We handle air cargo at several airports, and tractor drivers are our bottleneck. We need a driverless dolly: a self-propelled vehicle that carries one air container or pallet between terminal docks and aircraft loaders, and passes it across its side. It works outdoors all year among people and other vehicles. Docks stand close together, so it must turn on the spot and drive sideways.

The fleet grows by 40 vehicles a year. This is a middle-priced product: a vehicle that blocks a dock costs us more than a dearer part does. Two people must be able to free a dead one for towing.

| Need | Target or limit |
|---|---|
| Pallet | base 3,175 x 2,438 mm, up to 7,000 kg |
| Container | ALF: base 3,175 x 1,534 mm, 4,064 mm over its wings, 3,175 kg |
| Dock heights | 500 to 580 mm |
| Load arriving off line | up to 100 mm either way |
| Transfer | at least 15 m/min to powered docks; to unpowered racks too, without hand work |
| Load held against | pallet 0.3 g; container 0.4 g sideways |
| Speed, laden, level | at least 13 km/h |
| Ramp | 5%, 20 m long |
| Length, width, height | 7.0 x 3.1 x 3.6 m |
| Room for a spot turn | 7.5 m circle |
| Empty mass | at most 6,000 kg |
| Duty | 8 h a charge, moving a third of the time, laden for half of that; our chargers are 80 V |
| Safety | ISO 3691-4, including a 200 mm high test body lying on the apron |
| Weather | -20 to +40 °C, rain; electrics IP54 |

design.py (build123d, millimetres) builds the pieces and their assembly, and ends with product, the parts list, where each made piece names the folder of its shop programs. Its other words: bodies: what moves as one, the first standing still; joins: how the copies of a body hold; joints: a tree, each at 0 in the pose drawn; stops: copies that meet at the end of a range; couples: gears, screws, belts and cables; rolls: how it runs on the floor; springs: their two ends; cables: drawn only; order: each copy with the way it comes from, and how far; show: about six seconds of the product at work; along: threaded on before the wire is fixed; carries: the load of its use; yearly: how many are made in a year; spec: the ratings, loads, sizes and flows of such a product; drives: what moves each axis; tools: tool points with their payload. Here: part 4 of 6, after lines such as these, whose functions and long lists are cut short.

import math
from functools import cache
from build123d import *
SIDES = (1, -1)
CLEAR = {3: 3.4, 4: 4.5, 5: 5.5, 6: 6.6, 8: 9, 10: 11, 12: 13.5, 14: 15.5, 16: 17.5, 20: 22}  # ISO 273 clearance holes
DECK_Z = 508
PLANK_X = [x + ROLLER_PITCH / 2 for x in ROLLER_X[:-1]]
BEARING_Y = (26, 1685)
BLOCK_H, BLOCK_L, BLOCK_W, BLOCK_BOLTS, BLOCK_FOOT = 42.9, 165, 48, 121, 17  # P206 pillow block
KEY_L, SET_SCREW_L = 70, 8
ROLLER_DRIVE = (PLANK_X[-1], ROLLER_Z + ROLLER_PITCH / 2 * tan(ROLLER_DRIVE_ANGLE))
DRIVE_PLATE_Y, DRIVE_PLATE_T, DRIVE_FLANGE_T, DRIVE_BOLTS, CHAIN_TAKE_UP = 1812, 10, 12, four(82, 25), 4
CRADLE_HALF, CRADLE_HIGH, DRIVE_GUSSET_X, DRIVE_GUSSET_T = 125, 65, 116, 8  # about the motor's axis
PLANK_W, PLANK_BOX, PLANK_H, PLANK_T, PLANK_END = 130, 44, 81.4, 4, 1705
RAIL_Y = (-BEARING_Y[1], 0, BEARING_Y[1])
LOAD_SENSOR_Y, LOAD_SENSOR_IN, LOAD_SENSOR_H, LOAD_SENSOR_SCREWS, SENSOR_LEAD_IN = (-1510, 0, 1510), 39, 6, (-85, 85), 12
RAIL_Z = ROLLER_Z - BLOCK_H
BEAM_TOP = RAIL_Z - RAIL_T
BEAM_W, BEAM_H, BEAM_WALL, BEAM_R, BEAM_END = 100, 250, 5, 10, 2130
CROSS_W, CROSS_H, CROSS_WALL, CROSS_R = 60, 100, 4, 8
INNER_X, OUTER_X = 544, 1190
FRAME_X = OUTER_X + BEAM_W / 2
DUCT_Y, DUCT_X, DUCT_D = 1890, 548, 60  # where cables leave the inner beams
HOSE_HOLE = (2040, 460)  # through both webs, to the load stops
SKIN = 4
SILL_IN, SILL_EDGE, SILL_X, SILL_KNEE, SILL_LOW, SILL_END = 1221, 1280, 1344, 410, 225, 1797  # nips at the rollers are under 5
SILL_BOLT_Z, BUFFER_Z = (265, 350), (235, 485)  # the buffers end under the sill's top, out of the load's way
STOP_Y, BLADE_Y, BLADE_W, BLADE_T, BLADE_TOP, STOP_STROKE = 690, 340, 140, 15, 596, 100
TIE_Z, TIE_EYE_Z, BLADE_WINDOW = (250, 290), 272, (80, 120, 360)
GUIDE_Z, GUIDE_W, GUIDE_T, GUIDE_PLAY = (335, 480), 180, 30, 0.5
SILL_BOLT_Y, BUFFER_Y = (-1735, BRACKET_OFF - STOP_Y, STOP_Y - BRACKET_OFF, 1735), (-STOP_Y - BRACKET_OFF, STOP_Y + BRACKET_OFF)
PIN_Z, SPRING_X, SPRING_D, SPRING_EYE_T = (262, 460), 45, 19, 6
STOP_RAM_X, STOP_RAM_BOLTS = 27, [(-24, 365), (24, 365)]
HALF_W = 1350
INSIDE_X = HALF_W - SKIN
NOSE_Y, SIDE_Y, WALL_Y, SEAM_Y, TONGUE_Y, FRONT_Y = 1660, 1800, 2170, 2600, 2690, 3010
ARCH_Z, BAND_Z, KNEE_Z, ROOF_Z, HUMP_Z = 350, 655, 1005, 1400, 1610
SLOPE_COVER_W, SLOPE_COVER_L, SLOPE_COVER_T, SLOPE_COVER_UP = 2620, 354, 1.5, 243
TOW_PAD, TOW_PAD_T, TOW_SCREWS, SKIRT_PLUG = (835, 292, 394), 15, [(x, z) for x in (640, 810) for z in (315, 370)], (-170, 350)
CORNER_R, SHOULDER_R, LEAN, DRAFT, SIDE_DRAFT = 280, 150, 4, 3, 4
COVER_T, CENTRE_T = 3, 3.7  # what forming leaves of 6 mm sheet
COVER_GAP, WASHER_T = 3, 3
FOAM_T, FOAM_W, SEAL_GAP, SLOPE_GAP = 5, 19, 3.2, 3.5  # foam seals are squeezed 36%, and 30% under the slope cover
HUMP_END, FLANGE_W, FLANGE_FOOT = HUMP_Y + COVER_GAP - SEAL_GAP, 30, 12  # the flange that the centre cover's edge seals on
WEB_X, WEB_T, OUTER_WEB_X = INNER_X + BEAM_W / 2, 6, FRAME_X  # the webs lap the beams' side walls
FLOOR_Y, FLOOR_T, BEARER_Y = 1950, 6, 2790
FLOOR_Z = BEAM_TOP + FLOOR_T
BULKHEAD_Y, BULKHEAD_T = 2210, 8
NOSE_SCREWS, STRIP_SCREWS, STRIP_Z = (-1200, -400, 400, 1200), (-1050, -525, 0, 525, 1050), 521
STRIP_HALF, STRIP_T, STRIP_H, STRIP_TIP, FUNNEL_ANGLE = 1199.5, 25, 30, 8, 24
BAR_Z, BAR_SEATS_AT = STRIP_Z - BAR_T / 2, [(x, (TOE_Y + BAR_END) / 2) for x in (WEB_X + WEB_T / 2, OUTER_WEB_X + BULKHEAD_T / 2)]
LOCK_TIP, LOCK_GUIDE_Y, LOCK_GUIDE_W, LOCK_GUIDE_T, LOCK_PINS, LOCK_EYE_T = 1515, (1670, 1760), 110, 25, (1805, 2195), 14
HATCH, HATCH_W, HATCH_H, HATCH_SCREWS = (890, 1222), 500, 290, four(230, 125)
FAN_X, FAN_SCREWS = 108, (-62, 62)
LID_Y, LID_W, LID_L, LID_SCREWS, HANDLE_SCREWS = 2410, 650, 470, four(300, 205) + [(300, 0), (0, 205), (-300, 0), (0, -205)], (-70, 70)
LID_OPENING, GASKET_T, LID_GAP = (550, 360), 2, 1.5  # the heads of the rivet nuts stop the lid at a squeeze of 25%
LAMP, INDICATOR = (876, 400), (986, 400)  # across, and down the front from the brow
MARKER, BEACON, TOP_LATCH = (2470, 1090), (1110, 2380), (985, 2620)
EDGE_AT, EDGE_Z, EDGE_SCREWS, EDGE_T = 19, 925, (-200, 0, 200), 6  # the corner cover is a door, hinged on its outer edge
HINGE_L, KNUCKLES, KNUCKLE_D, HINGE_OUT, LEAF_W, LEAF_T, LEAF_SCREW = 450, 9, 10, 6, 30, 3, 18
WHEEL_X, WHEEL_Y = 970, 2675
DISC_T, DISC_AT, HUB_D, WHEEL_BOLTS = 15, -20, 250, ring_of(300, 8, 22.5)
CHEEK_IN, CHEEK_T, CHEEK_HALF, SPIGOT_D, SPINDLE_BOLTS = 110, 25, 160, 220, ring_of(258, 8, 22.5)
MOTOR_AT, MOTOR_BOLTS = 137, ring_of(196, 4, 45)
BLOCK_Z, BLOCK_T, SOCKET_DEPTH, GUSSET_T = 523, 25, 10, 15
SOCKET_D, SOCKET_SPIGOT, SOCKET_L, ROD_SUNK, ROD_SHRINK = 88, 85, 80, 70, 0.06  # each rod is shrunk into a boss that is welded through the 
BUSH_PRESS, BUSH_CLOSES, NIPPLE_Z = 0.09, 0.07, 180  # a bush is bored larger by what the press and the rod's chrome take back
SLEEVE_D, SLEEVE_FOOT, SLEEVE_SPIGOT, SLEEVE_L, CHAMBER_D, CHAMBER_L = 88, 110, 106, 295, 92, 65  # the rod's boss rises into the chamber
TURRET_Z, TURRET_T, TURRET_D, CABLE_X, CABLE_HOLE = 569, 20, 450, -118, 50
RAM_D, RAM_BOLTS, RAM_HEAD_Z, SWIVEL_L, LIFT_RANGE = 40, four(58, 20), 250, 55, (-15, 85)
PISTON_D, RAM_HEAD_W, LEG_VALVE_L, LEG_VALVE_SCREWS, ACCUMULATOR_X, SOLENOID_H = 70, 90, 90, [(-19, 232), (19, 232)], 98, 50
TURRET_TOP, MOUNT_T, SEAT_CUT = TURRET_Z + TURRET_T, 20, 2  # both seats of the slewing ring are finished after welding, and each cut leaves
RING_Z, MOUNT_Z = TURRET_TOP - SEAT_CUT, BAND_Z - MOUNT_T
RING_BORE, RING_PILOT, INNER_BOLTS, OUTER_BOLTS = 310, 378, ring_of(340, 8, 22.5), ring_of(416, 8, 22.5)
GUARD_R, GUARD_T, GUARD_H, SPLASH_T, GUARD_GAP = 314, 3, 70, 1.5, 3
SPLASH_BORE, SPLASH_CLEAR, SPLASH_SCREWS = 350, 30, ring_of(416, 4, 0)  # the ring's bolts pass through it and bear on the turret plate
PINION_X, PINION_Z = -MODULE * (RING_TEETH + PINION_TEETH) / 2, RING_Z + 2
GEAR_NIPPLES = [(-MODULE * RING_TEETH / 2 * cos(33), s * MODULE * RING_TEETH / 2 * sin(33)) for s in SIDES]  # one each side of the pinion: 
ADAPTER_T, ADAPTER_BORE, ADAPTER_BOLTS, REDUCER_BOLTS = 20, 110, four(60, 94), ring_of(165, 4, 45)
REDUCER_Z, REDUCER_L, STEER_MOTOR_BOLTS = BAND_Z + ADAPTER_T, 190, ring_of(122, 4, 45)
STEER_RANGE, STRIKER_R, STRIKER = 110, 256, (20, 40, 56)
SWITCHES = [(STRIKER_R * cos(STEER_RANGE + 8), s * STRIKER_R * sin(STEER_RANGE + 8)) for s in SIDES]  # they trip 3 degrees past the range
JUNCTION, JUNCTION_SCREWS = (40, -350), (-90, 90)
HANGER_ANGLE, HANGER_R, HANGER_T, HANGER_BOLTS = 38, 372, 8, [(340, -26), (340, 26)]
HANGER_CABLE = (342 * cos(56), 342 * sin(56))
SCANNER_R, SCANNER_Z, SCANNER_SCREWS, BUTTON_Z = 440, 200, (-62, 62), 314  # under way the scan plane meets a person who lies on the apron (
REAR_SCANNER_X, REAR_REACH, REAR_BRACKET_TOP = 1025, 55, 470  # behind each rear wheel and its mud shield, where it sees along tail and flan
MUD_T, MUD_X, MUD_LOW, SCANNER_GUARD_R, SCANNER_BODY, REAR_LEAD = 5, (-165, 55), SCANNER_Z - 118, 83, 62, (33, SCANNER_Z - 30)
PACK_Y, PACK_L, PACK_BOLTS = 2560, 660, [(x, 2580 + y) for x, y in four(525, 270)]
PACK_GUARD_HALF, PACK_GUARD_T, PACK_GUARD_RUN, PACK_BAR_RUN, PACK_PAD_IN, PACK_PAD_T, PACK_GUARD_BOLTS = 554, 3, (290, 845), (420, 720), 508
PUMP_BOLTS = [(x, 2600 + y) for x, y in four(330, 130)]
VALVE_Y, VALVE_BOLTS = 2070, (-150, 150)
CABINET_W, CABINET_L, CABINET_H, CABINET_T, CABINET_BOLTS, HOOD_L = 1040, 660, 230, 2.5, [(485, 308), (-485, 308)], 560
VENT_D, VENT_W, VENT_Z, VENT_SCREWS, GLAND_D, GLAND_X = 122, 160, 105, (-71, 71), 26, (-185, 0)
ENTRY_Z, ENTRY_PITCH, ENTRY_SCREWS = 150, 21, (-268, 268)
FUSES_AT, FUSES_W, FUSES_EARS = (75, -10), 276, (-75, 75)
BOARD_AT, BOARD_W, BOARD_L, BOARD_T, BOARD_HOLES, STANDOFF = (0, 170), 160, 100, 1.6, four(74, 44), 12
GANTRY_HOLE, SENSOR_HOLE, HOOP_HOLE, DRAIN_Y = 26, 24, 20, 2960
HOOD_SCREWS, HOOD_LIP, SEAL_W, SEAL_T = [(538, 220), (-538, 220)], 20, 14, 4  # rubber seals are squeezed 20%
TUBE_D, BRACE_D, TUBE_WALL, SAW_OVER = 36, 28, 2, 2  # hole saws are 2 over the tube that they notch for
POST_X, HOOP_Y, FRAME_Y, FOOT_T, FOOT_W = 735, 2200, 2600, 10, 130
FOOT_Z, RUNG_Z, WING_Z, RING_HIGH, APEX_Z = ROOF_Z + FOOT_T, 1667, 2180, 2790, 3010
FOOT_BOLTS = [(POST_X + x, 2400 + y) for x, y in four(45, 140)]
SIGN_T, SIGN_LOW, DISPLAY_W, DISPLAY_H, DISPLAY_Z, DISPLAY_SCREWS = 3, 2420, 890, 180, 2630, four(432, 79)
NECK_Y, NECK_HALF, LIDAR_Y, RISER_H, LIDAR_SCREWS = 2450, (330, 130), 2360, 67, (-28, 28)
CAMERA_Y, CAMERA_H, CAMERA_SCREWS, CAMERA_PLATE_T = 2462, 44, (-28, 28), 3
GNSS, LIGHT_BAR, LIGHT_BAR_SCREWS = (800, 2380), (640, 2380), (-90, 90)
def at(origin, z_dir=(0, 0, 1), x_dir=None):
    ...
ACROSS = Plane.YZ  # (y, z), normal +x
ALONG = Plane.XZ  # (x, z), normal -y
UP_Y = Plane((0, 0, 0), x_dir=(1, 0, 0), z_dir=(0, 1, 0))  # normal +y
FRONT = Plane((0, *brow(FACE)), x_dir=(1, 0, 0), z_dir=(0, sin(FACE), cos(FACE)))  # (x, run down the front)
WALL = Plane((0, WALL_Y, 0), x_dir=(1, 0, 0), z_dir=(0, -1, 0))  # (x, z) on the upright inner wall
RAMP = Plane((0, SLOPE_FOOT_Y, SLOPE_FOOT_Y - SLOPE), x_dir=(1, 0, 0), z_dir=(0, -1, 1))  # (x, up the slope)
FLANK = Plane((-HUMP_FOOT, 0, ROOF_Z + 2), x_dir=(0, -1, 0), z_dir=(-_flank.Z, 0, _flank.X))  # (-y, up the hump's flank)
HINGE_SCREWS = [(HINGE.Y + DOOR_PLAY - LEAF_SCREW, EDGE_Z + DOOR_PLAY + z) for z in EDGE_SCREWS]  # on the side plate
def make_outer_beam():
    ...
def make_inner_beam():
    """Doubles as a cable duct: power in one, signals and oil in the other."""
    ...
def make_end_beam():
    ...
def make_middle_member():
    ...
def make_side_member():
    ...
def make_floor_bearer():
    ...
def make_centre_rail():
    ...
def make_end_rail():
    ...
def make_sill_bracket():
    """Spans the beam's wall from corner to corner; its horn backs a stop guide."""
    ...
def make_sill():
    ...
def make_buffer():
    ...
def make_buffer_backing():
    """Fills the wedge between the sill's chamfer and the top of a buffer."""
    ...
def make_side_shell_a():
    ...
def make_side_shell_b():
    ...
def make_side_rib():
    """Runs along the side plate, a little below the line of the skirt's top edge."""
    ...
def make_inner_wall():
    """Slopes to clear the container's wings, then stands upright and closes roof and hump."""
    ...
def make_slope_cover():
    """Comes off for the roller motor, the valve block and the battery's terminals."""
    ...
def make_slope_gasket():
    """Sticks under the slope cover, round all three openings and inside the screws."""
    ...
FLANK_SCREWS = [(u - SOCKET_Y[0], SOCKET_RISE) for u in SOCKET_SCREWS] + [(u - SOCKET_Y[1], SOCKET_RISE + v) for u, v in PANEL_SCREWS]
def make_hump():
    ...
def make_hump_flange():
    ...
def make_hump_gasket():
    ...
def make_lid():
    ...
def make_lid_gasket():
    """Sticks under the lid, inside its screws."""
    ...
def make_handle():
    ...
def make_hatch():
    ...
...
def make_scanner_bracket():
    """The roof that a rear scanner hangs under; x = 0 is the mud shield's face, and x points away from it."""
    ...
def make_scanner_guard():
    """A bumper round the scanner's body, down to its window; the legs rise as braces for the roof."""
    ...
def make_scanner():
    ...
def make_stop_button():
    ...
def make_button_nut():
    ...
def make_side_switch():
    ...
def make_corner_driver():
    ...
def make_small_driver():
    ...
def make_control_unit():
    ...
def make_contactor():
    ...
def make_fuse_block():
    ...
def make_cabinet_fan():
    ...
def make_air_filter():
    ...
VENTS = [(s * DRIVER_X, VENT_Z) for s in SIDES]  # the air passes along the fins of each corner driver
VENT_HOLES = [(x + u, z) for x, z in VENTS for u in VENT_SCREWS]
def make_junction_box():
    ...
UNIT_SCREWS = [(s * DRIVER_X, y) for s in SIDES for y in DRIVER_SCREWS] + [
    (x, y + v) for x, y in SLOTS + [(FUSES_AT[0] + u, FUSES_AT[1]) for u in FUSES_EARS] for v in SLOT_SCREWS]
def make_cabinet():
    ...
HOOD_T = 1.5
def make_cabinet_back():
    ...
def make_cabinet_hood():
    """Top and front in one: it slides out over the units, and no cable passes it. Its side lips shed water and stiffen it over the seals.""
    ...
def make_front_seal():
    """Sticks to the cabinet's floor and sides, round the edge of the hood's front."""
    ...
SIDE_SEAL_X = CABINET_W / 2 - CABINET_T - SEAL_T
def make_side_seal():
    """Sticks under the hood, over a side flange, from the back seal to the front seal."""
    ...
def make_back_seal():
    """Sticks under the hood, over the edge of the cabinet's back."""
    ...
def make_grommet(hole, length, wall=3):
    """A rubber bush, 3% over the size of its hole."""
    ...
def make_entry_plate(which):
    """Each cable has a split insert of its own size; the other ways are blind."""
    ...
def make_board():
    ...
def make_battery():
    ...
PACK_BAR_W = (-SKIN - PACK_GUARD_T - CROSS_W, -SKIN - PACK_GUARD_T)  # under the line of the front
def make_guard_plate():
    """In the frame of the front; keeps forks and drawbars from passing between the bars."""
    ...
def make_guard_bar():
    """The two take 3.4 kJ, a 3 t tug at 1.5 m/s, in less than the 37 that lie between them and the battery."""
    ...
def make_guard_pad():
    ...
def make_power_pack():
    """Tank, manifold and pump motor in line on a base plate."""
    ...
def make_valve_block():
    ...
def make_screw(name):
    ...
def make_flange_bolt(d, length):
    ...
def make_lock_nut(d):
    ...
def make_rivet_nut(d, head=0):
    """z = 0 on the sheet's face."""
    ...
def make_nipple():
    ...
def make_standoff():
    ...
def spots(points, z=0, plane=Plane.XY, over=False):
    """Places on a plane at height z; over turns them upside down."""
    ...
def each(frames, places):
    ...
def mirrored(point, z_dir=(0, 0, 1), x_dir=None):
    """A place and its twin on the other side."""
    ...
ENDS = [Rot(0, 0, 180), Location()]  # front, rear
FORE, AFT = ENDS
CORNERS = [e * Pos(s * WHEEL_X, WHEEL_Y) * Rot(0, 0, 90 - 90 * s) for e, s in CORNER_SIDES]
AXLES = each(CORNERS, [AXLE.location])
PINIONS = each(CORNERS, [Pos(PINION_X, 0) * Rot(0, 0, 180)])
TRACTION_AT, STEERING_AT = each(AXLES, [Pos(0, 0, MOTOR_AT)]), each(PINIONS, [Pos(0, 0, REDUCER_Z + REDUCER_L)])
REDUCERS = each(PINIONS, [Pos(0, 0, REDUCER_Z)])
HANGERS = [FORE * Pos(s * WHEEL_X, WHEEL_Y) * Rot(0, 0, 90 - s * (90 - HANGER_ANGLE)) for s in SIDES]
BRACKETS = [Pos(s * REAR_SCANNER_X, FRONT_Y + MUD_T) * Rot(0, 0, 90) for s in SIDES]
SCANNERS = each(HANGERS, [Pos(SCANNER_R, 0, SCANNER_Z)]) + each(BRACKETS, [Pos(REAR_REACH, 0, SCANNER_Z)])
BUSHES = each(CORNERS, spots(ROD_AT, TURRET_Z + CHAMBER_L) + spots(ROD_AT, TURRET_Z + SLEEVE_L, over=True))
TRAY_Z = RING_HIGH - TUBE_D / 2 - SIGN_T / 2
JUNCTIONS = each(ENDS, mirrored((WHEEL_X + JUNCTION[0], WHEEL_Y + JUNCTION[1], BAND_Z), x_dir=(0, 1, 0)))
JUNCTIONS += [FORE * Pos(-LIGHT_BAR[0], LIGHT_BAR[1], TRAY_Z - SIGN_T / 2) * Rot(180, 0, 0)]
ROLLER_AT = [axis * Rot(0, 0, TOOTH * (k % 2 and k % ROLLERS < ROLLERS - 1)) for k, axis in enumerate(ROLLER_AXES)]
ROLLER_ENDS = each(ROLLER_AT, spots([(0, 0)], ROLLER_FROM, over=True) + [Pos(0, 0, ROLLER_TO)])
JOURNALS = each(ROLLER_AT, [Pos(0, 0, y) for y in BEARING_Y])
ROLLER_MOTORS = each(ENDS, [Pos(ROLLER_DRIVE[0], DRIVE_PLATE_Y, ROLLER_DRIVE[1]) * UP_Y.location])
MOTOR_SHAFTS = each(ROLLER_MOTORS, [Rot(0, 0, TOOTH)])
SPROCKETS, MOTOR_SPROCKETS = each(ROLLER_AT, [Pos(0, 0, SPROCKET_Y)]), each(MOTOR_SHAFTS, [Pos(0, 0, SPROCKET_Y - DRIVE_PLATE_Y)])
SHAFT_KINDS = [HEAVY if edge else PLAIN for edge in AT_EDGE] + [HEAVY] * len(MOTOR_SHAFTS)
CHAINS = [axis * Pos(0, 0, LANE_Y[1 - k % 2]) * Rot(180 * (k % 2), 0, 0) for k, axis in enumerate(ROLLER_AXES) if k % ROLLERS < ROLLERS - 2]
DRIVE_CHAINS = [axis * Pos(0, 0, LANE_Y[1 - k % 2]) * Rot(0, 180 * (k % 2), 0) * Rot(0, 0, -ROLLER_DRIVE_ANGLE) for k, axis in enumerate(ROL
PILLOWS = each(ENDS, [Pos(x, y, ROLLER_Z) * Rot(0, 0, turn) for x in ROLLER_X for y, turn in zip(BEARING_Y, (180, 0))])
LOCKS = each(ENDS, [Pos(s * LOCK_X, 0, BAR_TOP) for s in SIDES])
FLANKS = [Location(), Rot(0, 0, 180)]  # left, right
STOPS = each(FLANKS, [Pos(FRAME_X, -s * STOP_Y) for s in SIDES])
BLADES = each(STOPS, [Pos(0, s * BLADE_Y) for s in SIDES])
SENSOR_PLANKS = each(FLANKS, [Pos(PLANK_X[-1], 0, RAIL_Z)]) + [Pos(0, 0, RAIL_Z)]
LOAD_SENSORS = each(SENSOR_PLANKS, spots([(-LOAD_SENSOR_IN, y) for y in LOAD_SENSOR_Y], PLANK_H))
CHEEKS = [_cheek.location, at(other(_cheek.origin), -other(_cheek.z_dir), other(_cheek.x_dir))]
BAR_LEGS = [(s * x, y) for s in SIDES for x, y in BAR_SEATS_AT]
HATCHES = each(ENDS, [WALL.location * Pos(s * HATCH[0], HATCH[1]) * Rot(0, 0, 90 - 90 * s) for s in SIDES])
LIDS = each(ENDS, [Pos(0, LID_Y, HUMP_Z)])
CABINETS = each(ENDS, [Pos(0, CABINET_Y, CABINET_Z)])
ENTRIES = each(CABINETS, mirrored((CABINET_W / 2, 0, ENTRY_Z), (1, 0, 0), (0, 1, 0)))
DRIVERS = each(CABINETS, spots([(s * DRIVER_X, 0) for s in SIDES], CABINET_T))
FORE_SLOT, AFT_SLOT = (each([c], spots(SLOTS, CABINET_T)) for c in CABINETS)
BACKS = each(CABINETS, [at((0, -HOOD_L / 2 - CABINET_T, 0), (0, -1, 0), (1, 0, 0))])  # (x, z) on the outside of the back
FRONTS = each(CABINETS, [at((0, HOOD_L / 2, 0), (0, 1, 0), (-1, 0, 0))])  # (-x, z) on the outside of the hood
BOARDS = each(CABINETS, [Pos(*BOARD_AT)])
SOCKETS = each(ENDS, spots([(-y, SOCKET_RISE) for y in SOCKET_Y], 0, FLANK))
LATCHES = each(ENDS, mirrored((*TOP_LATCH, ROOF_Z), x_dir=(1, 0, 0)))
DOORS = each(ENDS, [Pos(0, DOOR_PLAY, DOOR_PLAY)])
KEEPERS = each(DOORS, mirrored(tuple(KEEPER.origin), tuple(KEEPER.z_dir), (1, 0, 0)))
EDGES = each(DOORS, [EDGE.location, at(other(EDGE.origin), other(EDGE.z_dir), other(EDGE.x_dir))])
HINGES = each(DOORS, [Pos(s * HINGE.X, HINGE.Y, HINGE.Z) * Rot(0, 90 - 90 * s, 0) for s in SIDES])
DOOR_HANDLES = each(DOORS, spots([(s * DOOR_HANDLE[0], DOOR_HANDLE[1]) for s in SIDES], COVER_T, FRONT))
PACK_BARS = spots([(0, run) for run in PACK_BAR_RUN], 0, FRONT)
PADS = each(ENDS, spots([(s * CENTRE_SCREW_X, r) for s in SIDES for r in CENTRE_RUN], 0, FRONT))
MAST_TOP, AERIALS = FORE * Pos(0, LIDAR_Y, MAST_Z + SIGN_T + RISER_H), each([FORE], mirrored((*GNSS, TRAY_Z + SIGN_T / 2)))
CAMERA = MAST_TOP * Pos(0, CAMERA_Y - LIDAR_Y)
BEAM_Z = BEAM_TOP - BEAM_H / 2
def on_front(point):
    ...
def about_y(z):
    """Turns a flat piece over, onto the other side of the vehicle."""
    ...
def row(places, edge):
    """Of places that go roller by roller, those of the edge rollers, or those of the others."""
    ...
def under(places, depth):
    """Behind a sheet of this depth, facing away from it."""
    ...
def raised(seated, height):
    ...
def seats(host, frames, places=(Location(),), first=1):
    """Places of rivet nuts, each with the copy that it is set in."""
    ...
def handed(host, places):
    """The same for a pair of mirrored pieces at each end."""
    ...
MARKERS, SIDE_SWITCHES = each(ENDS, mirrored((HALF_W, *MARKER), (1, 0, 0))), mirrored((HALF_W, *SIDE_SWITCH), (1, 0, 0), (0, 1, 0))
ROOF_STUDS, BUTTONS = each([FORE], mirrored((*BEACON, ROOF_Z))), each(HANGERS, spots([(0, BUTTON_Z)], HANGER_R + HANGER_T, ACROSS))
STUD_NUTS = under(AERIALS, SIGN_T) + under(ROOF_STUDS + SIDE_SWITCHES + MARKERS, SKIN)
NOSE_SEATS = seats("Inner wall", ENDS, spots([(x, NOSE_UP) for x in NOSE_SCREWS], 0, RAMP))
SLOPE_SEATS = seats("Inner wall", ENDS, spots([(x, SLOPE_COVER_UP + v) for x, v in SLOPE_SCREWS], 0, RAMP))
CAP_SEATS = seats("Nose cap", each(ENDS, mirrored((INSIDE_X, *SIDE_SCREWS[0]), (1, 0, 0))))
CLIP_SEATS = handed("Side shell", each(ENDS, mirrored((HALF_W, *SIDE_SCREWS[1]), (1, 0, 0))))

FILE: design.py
HATCH_SEATS = seats("Inner wall", ENDS, spots([(s * HATCH[0] + x, HATCH[1] + z) for s in SIDES for x, z in HATCH_SCREWS], 0, WALL))
HINGE_SEATS = handed("Side shell", each(ENDS, [at((s * HALF_W, y, z), (s, 0, 0)) for s in SIDES for y, z in HINGE_SCREWS]))
LID_SEATS = seats("Hump", LIDS, spots(LID_SCREWS))
VENT_SEATS = seats("Cabinet back", BACKS, spots(VENT_HOLES)) + seats("Cabinet hood", FRONTS, spots(VENT_HOLES))
FAN_SEATS = seats("Hatch", HATCHES, spots([(FAN_X + x, 0) for x in FAN_SCREWS], 3))
SOCKET_SEATS = seats("Hump", ENDS, spots(FLANK_SCREWS, 0, FLANK))
UNIT_SEATS, HOOD_SEATS = seats("Cabinet", CABINETS, spots(UNIT_SCREWS, CABINET_T)), seats("Cabinet", CABINETS, spots(HOOD_SCREWS, CABINET_H - SEAL_GAP))
ENTRY_SEATS = seats("Cabinet", CABINETS, each(mirrored((CABINET_W / 2, 0, ENTRY_Z), (1, 0, 0), (0, 1, 0)), spots([(y, 0) for y in ENTRY_SCREWS])))
DISPLAY_SEATS = seats("Sign panel", [FORE], spots([(x, DISPLAY_Z + z) for x, z in DISPLAY_SCREWS], SIGN_T, SIGN))
LIGHT_SEATS = seats("Aerial tray", [FORE], spots([(LIGHT_BAR[0], LIGHT_BAR[1] + y) for y in LIGHT_BAR_SCREWS], TRAY_Z + SIGN_T / 2))
BOX_SEATS = seats("Aerial tray", JUNCTIONS[4:], spots([(0, y) for y in JUNCTION_SCREWS]), 2)
SENSOR_SEATS = seats("Edge plank", SENSOR_PLANKS, spots([(-LOAD_SENSOR_IN, y + v) for y in LOAD_SENSOR_Y for v in LOAD_SENSOR_SCREWS], PLANK_H))
RAM_SEATS = seats("Outer beam", FLANKS, spots([(y - s * STOP_Y, z) for s in SIDES for y, z in STOP_RAM_BOLTS], FRAME_X, ACROSS))
RIVET_NUTS = {"Small rivet nut": FAN_SEATS + SOCKET_SEATS + UNIT_SEATS + ENTRY_SEATS + VENT_SEATS + DISPLAY_SEATS + LIGHT_SEATS + BOX_SEATS + SENSOR_SEATS,
              "Rivet nut": NOSE_SEATS + CAP_SEATS + CLIP_SEATS + HATCH_SEATS + HINGE_SEATS + handed("Rib", PADS) + handed("Side shell", LATCHES),
              "Large rivet nut": RAM_SEATS, "Lid rivet nut": LID_SEATS, "Slope rivet nut": SLOPE_SEATS, "Hood rivet nut": HOOD_SEATS}

GROMMETS = {"Gantry grommet": (GANTRY_HOLE, SKIN + 2 * FOOT_T), "Hoop grommet": (HOOP_HOLE, 6, 1.5), "Sensor grommet": (SENSOR_HOLE, 6),
            "Scanner grommet": (SENSOR_HOLE, MOUNT_T), "Turret grommet": (CABLE_HOLE, TURRET_T), "Duct grommet": (DUCT_D, BULKHEAD_T), "Guard grommet": (14, MUD_T),
            "Cabinet grommet": (GLAND_D, 6), "Lead grommet": (GLAND_D, 6, 10)}  # the last two close on cables of 20 and of 6

# Screws from M10 up are class 10.9. All go in with medium thread locker, which no join names
FLANGE_BOLTS = {"Bearing bolt": (14, 35), "Gear ring bolt": (12, 45), "Inner ring bolt": (12, 45)}  # EN 1665; the paint is masked under each flange
SCREWS = {"Bar bolt": "ISO4017 M12x35", "Sprocket screw": f"ISO4026 M8x{SET_SCREW_L}", "Plank screw": "ISO4762 M8x16", "Load sensor screw": "ISO7380 M5x16",
          "Roller motor screw": "ISO4017 M10x25", "Sill screw": "ISO7380 M8x20", "Buffer bolt": "ISO4762 M8x40", "Stop cylinder screw": "ISO4762 M8x65",
          "Stop rod screw": "ISO4762 M10x35", "Nose screw": "ISO7380 M6x16", "Strip screw": "ISO10642 M8x45", "Hatch screw": "ISO7380 M6x16",
          "Fan screw": "ISO7380 M5x16", "Lid screw": "ISO7380 M6x20", "Handle screw": "ISO7380 M6x16", "Hinge screw": "ISO7380 M6x16", "Edge screw": "ISO7380 M6x12",
          "Cover screw": "ISO7380 M6x25", "Latch screw": "ISO4762 M6x25", "Socket screw": "ISO7380 M5x16", "Rod bolt": "ISO4017 M20x50",
          "Ram screw": "ISO10642 M12x35", "Cylinder bolt": "ISO4762 M12x40", "Splash screw": "ISO7380 M6x16", "Leg valve screw": "ISO4762 M8x100",
          "Spindle bolt": "ISO4762 M12x40", "Traction motor screw": "ISO4762 M10x30", "Wheel bolt": "ISO4017 M16x35", "Reducer screw": "ISO4762 M10x30",
          "Steering motor screw": "ISO4762 M8x25", "Pinion screw": "ISO4017 M10x25", "Adapter bolt": "ISO4762 M12x40", "Hanger bolt": "ISO4017 M10x25",
          "Scanner screw": "ISO4762 M6x16", "Spring screw": "ISO4762 M6x16", "Junction screw": "ISO4762 M5x16", "Battery bolt": "ISO4017 M10x20",
          "Power pack bolt": "ISO4017 M10x20", "Valve screw": "ISO4762 M8x20", "Cabinet bolt": "ISO4017 M8x16", "Unit screw": "ISO4762 M5x16",
          "Entry screw": "ISO7380 M5x20", "Hood screw": "ISO7380 M5x16", "Board screw": "ISO7045 M3x6", "Foot bolt": "ISO4017 M10x25",
          "Display screw": "ISO7380 M5x16", "Lidar screw": "ISO4762 M6x85", "Light bar screw": "ISO4762 M5x16", "Camera screw": "ISO4762 M5x12",
          "Side screw": "ISO7380 M6x16", "Slope screw": "ISO7380 M6x20", "Tow screw": "ISO7380 M10x20", "Vent screw": "ISO7380 M5x16",
          "Cam screw": "ISO7380 M6x16", "Lock screw": "ISO4762 M8x30", "Guard bolt": "ISO4762 M12x30"}


def placed(piece, places):
    return [place * piece for place in places]


def screws(name, places):
    return placed(make_screw(SCREWS[name]) if name in SCREWS else make_flange_bolt(*FLANGE_BOLTS[name]), places)


if __name__ == "__main__":
    assembly = Compound(children=[
        *placed(make_inner_beam(), each(FLANKS, [Pos(INNER_X, 0, BEAM_Z)])),  # Inner beam
        *placed(make_outer_beam(), each(FLANKS, [Pos(OUTER_X, 0, BEAM_Z)])),  # Outer beam
        *placed(make_end_beam(), each(ENDS, [Pos(0, BEAM_END + BEAM_W / 2, BEAM_Z)])),  # End beam
        *placed(make_middle_member(), [Pos(0, y, BEAM_TOP - CROSS_H / 2) for y in RAIL_Y]),  # Middle member
        *placed(make_side_member(), [Pos(s * (INNER_X + OUTER_X) / 2, y, BEAM_TOP - CROSS_H / 2) for s in SIDES for y in RAIL_Y]),  # Side member
        Pos(0, 0, RAIL_Z) * make_centre_rail(),  # Centre rail-1
        *placed(make_end_rail(), each(ENDS, [Pos(0, BEARING_Y[1], RAIL_Z)])),  # End rail
        *placed(make_sill_bracket(), each(FLANKS, [Pos(FRAME_X, y) for y in SILL_BOLT_Y + BUFFER_Y])),  # Sill bracket
        *placed(make_sill(), FLANKS),  # Sill
        *placed(make_buffer_backing(), each(FLANKS, [Pos(SILL_X, y) for y in BUFFER_Y])),  # Buffer backing
        *screws("Sill screw", each(FLANKS, spots([(y, z) for y in SILL_BOLT_Y for z in SILL_BOLT_Z], SILL_X, ACROSS))),  # Sill screw
        *placed(make_buffer(), each(FLANKS, [Pos(SILL_X, y) for y in BUFFER_Y])),  # Buffer
        *screws("Buffer bolt", each(FLANKS, spots([(y, z) for y in BUFFER_Y for z in SILL_BOLT_Z], SILL_X + 16, ACROSS))),  # Buffer bolt
        # end structures
        *placed(make_web(), each(ENDS, [Pos(WEB_X, 0), Pos(-WEB_X - WEB_T, 0)])),  # Web
        *placed(make_outer_web(), each(ENDS, [Pos(OUTER_WEB_X, 0), Pos(-OUTER_WEB_X - BULKHEAD_T, 0)])),  # Outer web
        *placed(make_bulkhead(), each(ENDS, [at((0, BULKHEAD_Y + BULKHEAD_T * (s > 0), 0), (0, -s, 0), (s, 0, 0)) for s in SIDES])),  # Bulkhead
        *placed(make_mounting_plate_a(), each(ENDS, [Pos(WHEEL_X, WHEEL_Y, MOUNT_Z)])),  # Mounting plate A
        *placed(make_mounting_plate_b(), each(ENDS, [Pos(-WHEEL_X, WHEEL_Y, MOUNT_Z)])),  # Mounting plate B
        *placed(make_gear_guard(), each(CORNERS, [Pos(0, 0, MOUNT_Z)])),  # Gear guard
        *placed(make_floor_bearer(), each(ENDS, [Pos(0, BEARER_Y, BEAM_TOP - CROSS_H / 2)])),  # Floor bearer
        *placed(make_guard_pad(), each(PACK_BARS, [Pos(0, 0, PACK_BAR_W[0]) * flank for flank in FLANKS])),  # Guard pad
        *placed(make_guard_bar(), each(PACK_BARS, [Pos(0, 0, sum(PACK_BAR_W) / 2)])),  # Guard bar
        FRONT.location * make_guard_plate(),  # Guard plate-1
        *screws("Guard bolt", each(PACK_BARS, spots(PACK_GUARD_BOLTS, PACK_BAR_W[0] + CROSS_WALL))),  # Guard bolt
        *placed(make_floor(), each(ENDS, [Pos(0, 0, BEAM_TOP)])),  # Floor
        *placed(make_ledge(), each(CABINETS, FLANKS)),  # Ledge
        *placed(make_cabinet_clip(), each(CABINETS, [Pos(x, 0) for x, _ in CABINET_BOLTS])),  # Cabinet clip
        *placed(make_drive_plate(), each(ENDS, [Pos(0, DRIVE_PLATE_Y)])),  # Drive plate
        *placed(make_drive_gusset(), each(ENDS, [Pos(ROLLER_DRIVE[0] + s * DRIVE_GUSSET_X, 0) for s in SIDES])),  # Drive gusset
        *placed(make_skirt(), ENDS),  # Skirt
        *placed(make_tow_pad(), each(each(ENDS, [Pos(0, FRONT_Y - SKIN - TOW_PAD_T / 2)]), FLANKS)),  # Tow pad
        *screws("Tow screw", each(ENDS, spots([(s * x, -z) for s in SIDES for x, z in TOW_SCREWS], FRONT_Y, UP_Y))),  # Tow screw
        *placed(make_plug(CLEAR[10]), each(ENDS, [at((SKIRT_PLUG[0], FRONT_Y, SKIRT_PLUG[1]), (0, 1, 0))])),  # Skirt plug
        *placed(make_rib(), ENDS),  # Rib A
        *placed(make_rib_b(), ENDS),  # Rib B
        *placed(make_inner_wall(), ENDS),  # Inner wall
        *placed(make_side_shell_a(), ENDS),  # Side shell A
        *placed(make_side_shell_b(), ENDS),  # Side shell B
        *placed(make_side_rib(), each(ENDS, [Pos(s * (HALF_W + SKIN / 2), 0) for s in SIDES])),  # Side rib
        *placed(make_hump(), ENDS),  # Hump
        *placed(make_hump_flange(), each(ENDS, [Pos(0, HUMP_END - SKIN)])),  # Hump flange
        *placed(make_hump_gasket(), each(ENDS, [Pos(0, HUMP_END)])),  # Hump gasket
        *placed(make_foot_backing(), [FORE * Pos(s * POST_X, 0, ROOF_Z - SKIN - FOOT_T) for s in SIDES]),  # Foot backing
        *placed(make_bar_seat(), each(ENDS, spots(BAR_LEGS, BAR_Z))),  # Bar seat
        *placed(make_guide_bar(), each(ENDS, [Pos(0, 0, BAR_Z)])),  # Guide bar
        *screws("Bar bolt", each(ENDS, spots(BAR_LEGS, BAR_TOP))),  # Bar bolt
        *placed(make_nose(), ENDS),  # Nose
        *placed(make_nose_cheek(), each(ENDS, CHEEKS)),  # Nose cheek
        *placed(make_nose_cap(), each(ENDS, [Pos(s * (INSIDE_X - SKIN / 2), 0) for s in SIDES])),  # Nose cap
        *screws("Side screw", raised(CAP_SEATS, SKIN) + raised(CLIP_SEATS, 0)),  # Side screw
        *screws("Nose screw", raised(NOSE_SEATS, SKIN)),  # Nose screw
        *placed(make_guide_strip(), each(ENDS, [Pos(0, NOSE_Y, STRIP_Z) * Rot(0, 0, 180)])),  # Guide strip
        *screws("Strip screw", each(ENDS, spots([(x, STRIP_Z) for x in STRIP_SCREWS], STRIP_T - NOSE_Y, ALONG))),  # Strip screw
        # container locks
        *placed(make_lock_guide(), LOCKS),  # Lock guide
        *placed(make_lock_bolt(), LOCKS),  # Lock bolt
        *placed(make_lock_lug(), LOCKS),  # Lock lug
        *placed(make_lock_actuator(), LOCKS),  # Lock actuator
        *placed(make_lock_rod(), LOCKS),  # Lock rod
        *screws("Lock screw", each(LOCKS, spots([(0, LOCK_PINS[0])], LOCK_EYE_Z[0], over=True) + [Pos(0, LOCK_PINS[1], LOCK_EYE_Z[1])])),  # Lock screw
        # covers, hatches and lamps
        *placed(make_corner_cover_a(), DOORS),  # Corner cover A
        *placed(make_corner_cover_b(), DOORS),  # Corner cover B
        *placed(make_fixed_leaf(), HINGES),  # Fixed leaf
        *placed(make_door_leaf(), each(HINGES, [Rot(0, 0, SIDE_DRAFT)])),  # Door leaf
        *screws("Hinge screw", raised(HINGE_SEATS, LEAF_T)),  # Hinge screw
        *placed(make_edge_clamp(), EDGES),  # Edge clamp
        *screws("Edge screw", each(EDGES, spots([(0, z) for z in EDGE_SCREWS], COVER_T + LEAF_T))),  # Edge screw
        *placed(make_handle_case(), [place * Rot(0, 0, 90 * (k % 2)) for k, place in enumerate(DOOR_HANDLES)]),  # Handle case
        *placed(make_button_nut(), under(DOOR_HANDLES, COVER_T)),  # Handle nut
        *placed(make_door_handle(), DOOR_HANDLES),  # Door handle
        *placed(make_door_cam(), [place * Rot(0, 0, 180 * (k % 2)) for k, place in enumerate(DOOR_HANDLES)]),  # Door cam
        *screws("Cam screw", under(DOOR_HANDLES, CAM_T + WASHER_T - CAM_Z)),  # Cam screw
        *placed(make_keeper(), KEEPERS),  # Keeper
        *placed(make_lock_nut(6), under(KEEPERS, COVER_T + WASHER_T)),  # Keeper nut
        *placed(make_latch_base(), LATCHES),  # Latch base
        *placed(make_latch(), LATCHES),  # Latch
        *screws("Latch screw", each(LATCHES, [Pos(0, 0, 10)])),  # Latch screw
        *placed(make_centre_cover(), ENDS),  # Centre cover
        *placed(make_cover_pad(), PADS),  # Cover pad
        *placed(make_cover_washer(), each(PADS, [Pos(0, 0, COVER_GAP + CENTRE_T)]) + under(KEEPERS, COVER_T) + under(DOOR_HANDLES, CAM_T - CAM_Z)),  # Cover washer
        *screws("Cover screw", each(PADS, [Pos(0, 0, COVER_GAP + CENTRE_T + WASHER_T)])),  # Cover screw
        *placed(make_head_lamp_ring(), on_front(LAMP)),  # Head lamp ring
        *placed(make_head_lamp(), on_front(LAMP)),  # Head lamp
        *placed(make_indicator(), on_front(INDICATOR)),  # Indicator
        *placed(make_marker(), MARKERS),  # Side marker
        *placed(make_side_switch(), SIDE_SWITCHES),  # Rear stop switch
        ROOF_STUDS[1] * make_beacon_base(),  # Beacon base-1
        ROOF_STUDS[1] * make_beacon_lens(),  # Beacon lens-1
        ROOF_STUDS[0] * make_radio_aerial(),  # Radio aerial-1
        *placed(make_plug(GANTRY_HOLE), mirrored((POST_X, HOOP_Y, ROOF_Z))),  # Blanking plug
        *placed(make_plug(CLEAR[10]), [p for x, y in FOOT_BOLTS + [BEACON] for p in mirrored((x, y, ROOF_Z))]),  # Roof plug
        *placed(make_plug(CLEAR[10]), each([FORE], SIDE_SWITCHES)),  # Stud plug
        *placed(make_lid(), each(LIDS, [Pos(0, 0, LID_GAP)])),  # Lid
        *placed(make_lid_gasket(), each(LIDS, [Pos(0, 0, LID_GAP)])),  # Lid gasket
        *screws("Lid screw", raised(LID_SEATS, LID_GAP + 3)),  # Lid screw
        *placed(make_handle(), each(LIDS, [Pos(0, 0, LID_GAP + 3)])),  # Handle
        *screws("Handle screw", each(LIDS, spots([(x, 0) for x in HANDLE_SCREWS], LID_GAP, over=True))),  # Handle screw
        *placed(make_hatch(), HATCHES),  # Hatch
        *screws("Hatch screw", raised(HATCH_SEATS, 3)),  # Hatch screw
        *placed(make_slope_cover(), each(ENDS, spots([(0, SLOPE_COVER_UP)], SLOPE_GAP, RAMP))),  # Slope cover
        *placed(make_slope_gasket(), each(ENDS, spots([(0, SLOPE_COVER_UP)], SLOPE_GAP, RAMP))),  # Slope gasket
        *screws("Slope screw", raised(SLOPE_SEATS, SLOPE_GAP + SLOPE_COVER_T)),  # Slope screw
        *placed(make_fan(), each(HATCHES, [Pos(FAN_X, 0, 3)])),  # Fan
        *screws("Fan screw", raised(FAN_SEATS, 6)),  # Fan screw
        SOCKETS[0] * make_socket(),  # Service socket-1
        SOCKETS[1] * make_key_switch(),  # Key switch-1
        SOCKETS[2] * make_socket(),  # Charge socket-1
        SOCKETS[3] * make_isolator(),  # Isolator-1
        *screws("Socket screw", raised(SOCKET_SEATS, 6)),  # Socket screw
        # roller deck
        *placed(make_roller_tube(), row(ROLLER_AT, False)),  # Roller tube
        *placed(make_edge_tube(), row(ROLLER_AT, True)),  # Edge tube
        *placed(make_lagging(), ROLLER_AT),  # Lagging
        *placed(make_roller_disc(), row(ROLLER_ENDS, False)),  # Roller disc
        *placed(make_edge_disc(), row(ROLLER_ENDS, True)),  # Edge disc
        *placed(make_inner_stub(), row(ROLLER_ENDS[::2], False)),  # Inner stub
        *placed(make_outer_stub(), row(ROLLER_ENDS[1::2], False)),  # Outer stub
        *placed(make_inner_edge_stub(), row(ROLLER_ENDS[::2], True)),  # Inner edge stub
        *placed(make_outer_edge_stub(), row(ROLLER_ENDS[1::2], True)),  # Outer edge stub
        *placed(make_bearing_insert(), row(JOURNALS, False)),  # Bearing insert
        *placed(make_edge_bearing(), row(JOURNALS, True)),  # Edge bearing
        *placed(make_edge_race(), row(JOURNALS, True)),  # Edge race
        *placed(make_pillow_block(), row(PILLOWS, False)),  # Pillow block
        *placed(make_edge_block(), row(PILLOWS, True)),  # Edge block
        *screws("Bearing bolt", each(PILLOWS, spots(BLOCK_HOLES, BLOCK_FOOT - BLOCK_H))),  # Bearing bolt
        *placed(make_key(), row(SPROCKETS, False)),  # Key
        *placed(make_edge_key(), row(SPROCKETS, True)),  # Edge key
        *placed(make_sprocket(), row(SPROCKETS, False)),  # Sprocket
        *placed(make_drive_sprocket(), row(SPROCKETS, True) + MOTOR_SPROCKETS),  # Drive sprocket
        *screws("Sprocket screw", [place * ACROSS.offset(key_top(kind) + SET_SCREW_L).location for place, kind in zip(SPROCKETS + MOTOR_SPROCKETS, SHAFT_KINDS)]),  # Sprocket screw
        *placed(make_chain(), CHAINS),  # Chain
        *placed(make_drive_chain(), DRIVE_CHAINS),  # Drive chain
        *placed(make_roller_motor(), ROLLER_MOTORS),  # Roller motor
        *placed(make_roller_motor_shaft(), MOTOR_SHAFTS),  # Roller motor shaft
        *screws("Roller motor screw", each(ROLLER_MOTORS, spots(DRIVE_BOLTS, -DRIVE_FLANGE_T, over=True))),  # Roller motor screw
        *placed(make_plank(), [Pos(x, 0, RAIL_Z) for x in PLANK_X[1:-1] if round(x)]),  # Plank
        *placed(make_edge_plank(), SENSOR_PLANKS),  # Edge plank
        *screws("Plank screw", spots([(x, y) for x in PLANK_X for y in RAIL_Y], RAIL_Z + PLANK_T)),  # Plank screw
        *placed(make_load_sensor(), LOAD_SENSORS),  # Load sensor
        *screws("Load sensor screw", raised(SENSOR_SEATS, 3)),  # Load sensor screw
        # load stops
        *placed(make_stop_guide(), BLADES),  # Stop guide
        *placed(make_upper_pin(), each(BLADES, spots([(0, PIN_Z[1])], GUIDE_T, ACROSS))),  # Upper pin
        *placed(make_stop_blade(), STOPS),  # Stop blade

        *placed(make_lower_pin(), each(BLADES, spots([(0, PIN_Z[0])], GUIDE_PLAY + BLADE_T, ACROSS))),  # Lower pin
        *placed(make_stop_spring(), each(BLADES, [Pos(SPRING_X, 0, PIN_Z[0])])),  # Stop spring
        *screws("Spring screw", each(BLADES, spots([(0, z) for z in PIN_Z], SPRING_X + SPRING_EYE_T / 2, ACROSS))),  # Spring screw
        *placed(make_stop_cylinder(), STOPS),  # Stop cylinder
        *placed(make_stop_rod(), STOPS),  # Stop rod
        *screws("Stop cylinder screw", raised(RAM_SEATS, 48)),  # Stop cylinder screw
        *screws("Stop rod screw", each(STOPS, spots([(0, TIE_EYE_Z)], GUIDE_PLAY + BLADE_T + 22, ACROSS))),  # Stop rod screw
        # wheel modules
        *placed(make_fork_block(), each(CORNERS, [Pos(0, 0, BLOCK_Z)])),  # Fork block
        *placed(make_fork_cheek(), each(AXLES, [Pos(0, 0, CHEEK_IN)])),  # Fork cheek
        *placed(make_gusset(), each(CORNERS, [Pos(0, s * (CHEEK_HALF + GUSSET_T / 2)) for s in SIDES])),  # Gusset
        *placed(make_rod_socket(), each(CORNERS, spots(ROD_AT, BLOCK_Z))),  # Rod socket
        *placed(make_guide_rod(), each(CORNERS, spots(ROD_AT, BLOCK_Z + SOCKET_L - ROD_SUNK))),  # Guide rod
        *screws("Rod bolt", each(CORNERS, spots(ROD_AT, BLOCK_Z, over=True))),  # Rod bolt
        *placed(make_lift_ram(), each(CORNERS, [Pos(0, 0, TURRET_TOP)])),  # Lift ram
        *screws("Ram screw", each(CORNERS, spots([(0, 0)], BLOCK_Z, over=True))),  # Ram screw
        *placed(make_spindle(), AXLES),  # Spindle
        *screws("Spindle bolt", each(AXLES, spots(SPINDLE_BOLTS, CHEEK_IN + CHEEK_T))),  # Spindle bolt
        *placed(make_sun_shaft(), AXLES),  # Sun shaft
        *placed(make_hub(), AXLES),  # Hub
        *placed(make_traction_stator(), TRACTION_AT),  # Traction stator
        *placed(make_traction_rotor(), TRACTION_AT),  # Traction rotor
        *placed(make_traction_brake(), TRACTION_AT),  # Traction brake
        *placed(make_traction_encoder(), TRACTION_AT),  # Traction encoder
        *screws("Traction motor screw", each(TRACTION_AT, spots(MOTOR_BOLTS, TRACTION["lip"]))),  # Traction motor screw
        *placed(make_rim(), AXLES),  # Rim
        *placed(make_wheel_disc(), each(AXLES, [Pos(0, 0, DISC_AT)])),  # Wheel disc
        *placed(make_tyre_band(), AXLES),  # Tyre band
        *placed(make_tyre(), AXLES),  # Tyre
        *screws("Wheel bolt", each(AXLES, spots(WHEEL_BOLTS, DISC_AT, over=True))),  # Wheel bolt
        *placed(make_turret_plate(), each(CORNERS, [Pos(0, 0, TURRET_Z)])),  # Turret plate
        *placed(make_sleeve(), each(CORNERS, spots(ROD_AT, TURRET_Z))),  # Sleeve
        *placed(make_bush(), BUSHES),  # Bush
        *placed(make_wiper(), BUSHES),  # Wiper
        *placed(make_nipple(), each(CORNERS, spots([(y, TURRET_Z + NIPPLE_Z) for _, y in ROD_AT], SLEEVE_D / 2, ACROSS))),  # Grease nipple
        *placed(make_striker(), each(CORNERS, [Pos(STRIKER_R, 0, TURRET_Z)])),  # Striker
        *placed(make_lift_cylinder(), each(CORNERS, [Pos(0, 0, TURRET_TOP)])),  # Lift cylinder
        *placed(make_hose_swivel(), each(CORNERS, [Pos(0, 0, TURRET_TOP + RAM_HEAD_Z)])),  # Hose swivel
        *placed(make_leg_valve(), each(CORNERS, [Pos(0, 0, TURRET_TOP)])),  # Leg valve
        *screws("Leg valve screw", each(CORNERS, spots([(y, TURRET_TOP + z) for y, z in LEG_VALVE_SCREWS], RAM_HEAD_W / 2 + LEG_VALVE_L, ACROSS))),  # Leg valve screw
        *placed(make_accumulator(), each(CORNERS, [Pos(ACCUMULATOR_X, 0, TURRET_TOP + RAM_NECK_Z)])),  # Accumulator
        *screws("Cylinder bolt", each(CORNERS, spots(RAM_BOLTS, TURRET_TOP + 20))),  # Cylinder bolt
        *placed(make_gear_ring(), each(CORNERS, [Pos(0, 0, RING_Z)])),  # Gear ring
        *placed(make_splash_plate(), each(CORNERS, [Pos(0, 0, TURRET_Z)])),  # Splash plate
        *screws("Splash screw", each(CORNERS, spots(SPLASH_SCREWS, TURRET_Z - SPLASH_T, over=True))),  # Splash screw
        *screws("Gear ring bolt", each(CORNERS, spots(OUTER_BOLTS, TURRET_Z, over=True))),  # Gear ring bolt
        *placed(make_inner_ring(), each(CORNERS, [Pos(0, 0, RING_Z)])),  # Inner ring
        *screws("Inner ring bolt", each(CORNERS, spots(INNER_BOLTS, BAND_Z))),  # Inner ring bolt
        *placed(make_limit_switch(), each(CORNERS, spots(SWITCHES, BAND_Z))),  # Limit switch
        *placed(make_nipple(), each(CORNERS, spots(GEAR_NIPPLES, BAND_Z))),  # Gear nipple
        # steering drives
        *placed(make_adapter(), each(PINIONS, [Pos(0, 0, BAND_Z)])),  # Adapter
        *screws("Adapter bolt", each(REDUCERS, spots(ADAPTER_BOLTS))),  # Adapter bolt
        *placed(make_steering_reducer(), REDUCERS),  # Steering reducer
        *placed(make_reducer_output(), REDUCERS),  # Reducer output
        *placed(make_reducer_input(), REDUCERS),  # Reducer input
        *screws("Reducer screw", each(REDUCERS, spots(REDUCER_BOLTS, 14))),  # Reducer screw
        *placed(make_pinion(), each(PINIONS, [Pos(0, 0, PINION_Z)])),  # Pinion
        *placed(make_end_plate(), each(PINIONS, [Pos(0, 0, PINION_Z)])),  # End plate
        *screws("Pinion screw", each(PINIONS, spots([(0, 0)], PINION_Z - 6, over=True))),  # Pinion screw
        *placed(make_steering_stator(), STEERING_AT),  # Steering stator
        *placed(make_steering_rotor(), STEERING_AT),  # Steering rotor
        *placed(make_steering_brake(), STEERING_AT),  # Steering brake
        *placed(make_steering_encoder(), STEERING_AT),  # Steering encoder
        *screws("Steering motor screw", each(STEERING_AT, spots(STEER_MOTOR_BOLTS, STEERING["lip"]))),  # Steering motor screw
        # scanners, electrics and hydraulics
        *placed(make_scanner_hanger(), HANGERS),  # Scanner hanger
        *screws("Hanger bolt", each(HANGERS, spots(HANGER_BOLTS, MOUNT_Z - HANGER_T, over=True))),  # Hanger bolt
        *placed(make_stop_button(), BUTTONS),  # Stop button
        *placed(make_button_nut(), under(BUTTONS, HANGER_T)),  # Button nut
        *placed(make_mud_shield(), [Pos(s * REAR_SCANNER_X, FRONT_Y + MUD_T / 2) * Rot(0, 0, 90 - 90 * s) for s in SIDES]),  # Mud shield
        *placed(make_scanner_bracket(), BRACKETS),  # Scanner bracket
        *placed(make_scanner_guard(), BRACKETS),  # Scanner guard
        *placed(make_scanner(), SCANNERS),  # Scanner
        *screws("Scanner screw", each(SCANNERS, spots([(0, y) for y in SCANNER_SCREWS], -8, over=True))),  # Scanner screw
        *placed(make_junction_box(), JUNCTIONS[:4]),  # Junction box
        JUNCTIONS[4] * make_junction_box(),  # Gantry switch-1
        *screws("Junction screw", each(JUNCTIONS, spots([(0, y) for y in JUNCTION_SCREWS], 5))),  # Junction screw
        Pos(0, 0, FLOOR_Z) * make_battery(),  # Battery-1
        *screws("Battery bolt", spots(PACK_BOLTS, BEAM_TOP, over=True)),  # Battery bolt
        FORE * Pos(0, 0, FLOOR_Z) * make_power_pack(),  # Power pack-1
        *screws("Power pack bolt", each([FORE], spots(PUMP_BOLTS, BEAM_TOP, over=True))),  # Power pack bolt
        *placed(make_valve_block(), each(ENDS, [Pos(0, VALVE_Y, FLOOR_Z)])),  # Valve block
        *screws("Valve screw", each(ENDS, spots([(x, VALVE_Y) for x in VALVE_BOLTS], BEAM_TOP, over=True))),  # Valve screw
        *placed(make_cabinet(), CABINETS),  # Cabinet
        *placed(make_cabinet_back(), each(CABINETS, [Pos(0, -HOOD_L / 2)])),  # Cabinet back
        *screws("Cabinet bolt", each(CABINETS, spots(CABINET_BOLTS, CABINET_T))),  # Cabinet bolt
        *placed(make_cabinet_hood(), CABINETS),  # Cabinet hood
        *placed(make_front_seal(), each(CABINETS, [Pos(0, HOOD_L / 2)])),  # Front seal
        *placed(make_back_seal(), each(CABINETS, [Pos(0, -HOOD_L / 2, CABINET_H)])),  # Back seal
        *placed(make_side_seal(), each(CABINETS, [Pos(s * (SIDE_SEAL_X + FOAM_W / 2), 0, CABINET_H) for s in SIDES])),  # Side seal
        *screws("Hood screw", raised(HOOD_SEATS, SEAL_GAP + HOOD_T)),  # Hood screw
        *placed(make_cabinet_fan(), each(BACKS, spots(VENTS))),  # Cabinet fan
        *placed(make_air_filter(), each(FRONTS, spots(VENTS))),  # Air filter
        *screws("Vent screw", raised(VENT_SEATS, 6)),  # Vent screw
        ENTRIES[0] * make_entry_plate("A"),  # Entry plate A-1
        ENTRIES[1] * make_entry_plate("B"),  # Entry plate B-1
        ENTRIES[2] * make_entry_plate("C"),  # Entry plate C-1
        ENTRIES[3] * make_entry_plate("D"),  # Entry plate D-1
        *screws("Entry screw", raised(ENTRY_SEATS, 10)),  # Entry screw
        *placed(make_corner_driver(), DRIVERS),  # Corner driver
        FORE_SLOT[0] * make_small_driver(),  # Navigation computer-1
        FORE_SLOT[1] * make_control_unit(),  # Radio router-1
        *placed(make_contactor(), AFT_SLOT[:2]),  # Contactor
        *placed(make_small_driver(), [FORE_SLOT[2], AFT_SLOT[2]]),  # Roller driver
        FORE_SLOT[3] * make_small_driver(),  # Pump driver-1
        AFT_SLOT[3] * make_control_unit(),  # Main fuse-1
        *placed(make_small_driver(), [FORE_SLOT[4], AFT_SLOT[4]]),  # Converter
        FORE_SLOT[5] * make_control_unit(),  # Safety controller-1
        AFT_SLOT[5] * make_control_unit(),  # Safety module-1
        *placed(make_fuse_block(), each(CABINETS, spots([FUSES_AT], CABINET_T))),  # Fuse block
        *screws("Unit screw", raised(UNIT_SEATS, 5)),  # Unit screw
        *placed(make_standoff(), each(BOARDS, spots(BOARD_HOLES))),  # Standoff
        *placed(make_board(), each(BOARDS, [Pos(0, 0, STANDOFF)])),  # Interface board
        *screws("Board screw", each(BOARDS, spots(BOARD_HOLES, STANDOFF + BOARD_T))),  # Board screw
        # gantry
        *placed(make_foot(), [FORE * Pos(s * POST_X, 0, ROOF_Z) for s in SIDES]),  # Foot
        *screws("Foot bolt", each([FORE], spots([(s * POST_X + x - POST_X, y) for s in SIDES for x, y in FOOT_BOLTS], FOOT_Z))),  # Foot bolt
        FORE * make_hoop(),  # Hoop-1
        FORE * make_post_a(),  # Post A-1
        FORE * make_post_b(),  # Post B-1
        *placed(make_strut(), [FORE, Pos(0, -2 * FRAME_Y)]),  # Strut
        FORE * make_wing_a(),  # Wing A-1
        FORE * make_wing_b(),  # Wing B-1
        *placed(make_wing_tab(), each([FORE], [WING_TIP.location, at(other(WING_TIP.origin), -other(WING_TIP.z_dir), other(WING_TIP.x_dir))])),  # Wing tab
        FORE * make_top_ring(),  # Top ring-1
        *placed(make_rung(), [FORE * Pos((s - 1) * POST_X, 0) * tube_frame("rung") for s in SIDES]),  # Rung
        *placed(make_hook(), [FORE * Pos(s * POST_X, 2420, RUNG_Z + BRACE_D / 2) for s in SIDES]),  # Hook
        FORE * tube_frame("tie") * make_tie_tube(),  # Tie tube-1
        FORE * tube_frame("stay") * make_stay_a(),  # Stay A-1
        FORE * mirror_frame("stay") * make_stay_b(),  # Stay B-1
        FORE * tube_frame("diagonal") * make_diagonal(),  # Diagonal-1
        FORE * tube_frame("upper diagonal") * make_upper_diagonal(),  # Upper diagonal-1
        FORE * tube_frame("lower diagonal") * make_lower_diagonal(),  # Lower diagonal-1
        FORE * make_sign_panel(),  # Sign panel-1
        *placed(make_aerial_tray(), each([FORE], about_y(TRAY_Z))),  # Aerial tray
        FORE * SIGN.location * Pos(0, DISPLAY_Z, SIGN_T) * make_display(),  # Display-1
        *screws("Display screw", raised(DISPLAY_SEATS, 6)),  # Display screw
        FORE * Pos(0, LIDAR_Y, MAST_Z + SIGN_T) * make_lidar_riser(),  # Lidar riser-1
        MAST_TOP * make_camera_plate(),  # Camera plate-1
        MAST_TOP * Pos(0, 0, CAMERA_PLATE_T) * make_lidar(),  # Lidar-1
        *screws("Lidar screw", each([FORE], spots([(x, LIDAR_Y) for x in LIDAR_SCREWS], MAST_Z, over=True))),  # Lidar screw
        CAMERA * make_camera(),  # Camera-1
        *screws("Camera screw", each([CAMERA], spots([(x, 0) for x in CAMERA_SCREWS], CAMERA_PLATE_T))),  # Camera screw
        *placed(make_gnss_aerial(), AERIALS),  # GNSS aerial
        *placed(make_lock_nut(10), STUD_NUTS),  # Stud nut
        FORE * Pos(*LIGHT_BAR, TRAY_Z + SIGN_T / 2) * make_light_bar(),  # Light bar-1
        *screws("Light bar screw", raised(LIGHT_SEATS, 6)),  # Light bar screw
        *placed(make_light_strip(), each([FORE], about_y(RING_HIGH))),  # Light strip
        FORE * Pos(-POST_X, 2285, RUNG_Z) * make_remote(),  # Remote control-1
        # grommets and rivet nuts
        FORE * Pos(-POST_X, HOOP_Y, ROOF_Z - SKIN - FOOT_T) * Rot(180, 0, 0) * make_grommet(*GROMMETS["Gantry grommet"]),  # Gantry grommet-1
        FORE * at(HOOP_CABLE_HOLE + Vector(0, TUBE_D / 2), (0, 1, 0)) * make_grommet(*GROMMETS["Hoop grommet"]),  # Hoop grommet-1
        *placed(make_grommet(*GROMMETS["Sensor grommet"]), [FORE * Pos(0, LIDAR_Y, MAST_Z) * Rot(180, 0, 0), FORE * NECK.location * Pos(0, CAMERA_UP, SIGN_T)]),  # Sensor grommet
        *placed(make_grommet(*GROMMETS["Scanner grommet"]), each(ENDS, mirrored((WHEEL_X + HANGER_CABLE[0], WHEEL_Y + HANGER_CABLE[1], BAND_Z)))),  # Scanner grommet
        *placed(make_grommet(*GROMMETS["Turret grommet"]), each(CORNERS, [Pos(CABLE_X, 0, TURRET_TOP)])),  # Turret grommet
        *placed(make_grommet(*GROMMETS["Duct grommet"]), each(ENDS, mirrored((DUCT_X, DUCT_Y, BEAM_TOP)) + [p for x in (WEB_X, OUTER_WEB_X) for p in mirrored((x, *HOSE_HOLE), (-1, 0, 0))])),  # Duct grommet
        *placed(make_grommet(*GROMMETS["Guard grommet"]), mirrored((REAR_SCANNER_X + SCANNER_GUARD_R, FRONT_Y + MUD_T + REAR_LEAD[0], REAR_LEAD[1]), (1, 0, 0))),  # Guard grommet
        *placed(make_grommet(*GROMMETS["Lead grommet"]), each(BACKS[:1], spots([(x, ENTRY_Z) for x in GLAND_X]))),  # Lead grommet
        *placed(make_grommet(*GROMMETS["Cabinet grommet"]), each(BACKS[1:], spots([(x, ENTRY_Z) for x in GLAND_X]))),  # Cabinet grommet
        *placed(make_rivet_nut(5), raised(RIVET_NUTS["Small rivet nut"], 0)),  # Small rivet nut
        *placed(make_rivet_nut(6), raised(RIVET_NUTS["Rivet nut"], 0)),  # Rivet nut
        *placed(make_rivet_nut(8), raised(RIVET_NUTS["Large rivet nut"], 0)),  # Large rivet nut
        *placed(make_rivet_nut(6, LID_GAP), raised(RIVET_NUTS["Lid rivet nut"], 0)),  # Lid rivet nut
        *placed(make_rivet_nut(6, SLOPE_GAP), raised(SLOPE_SEATS, 0)),  # Slope rivet nut
        *placed(make_rivet_nut(5, SEAL_GAP), raised(HOOD_SEATS, 0)),  # Hood rivet nut
        # the load
        Pos(0, 0, DECK_Z) * make_container(),  # Container-1
        Pos(0, 0, DECK_Z) * make_curtain(),  # Curtain-1
        Pos(0, 0, DECK_Z) * make_net(),  # Net-1
        Pos(0, 0, DECK_Z) * make_pouch(),  # Pouch-1
    ])
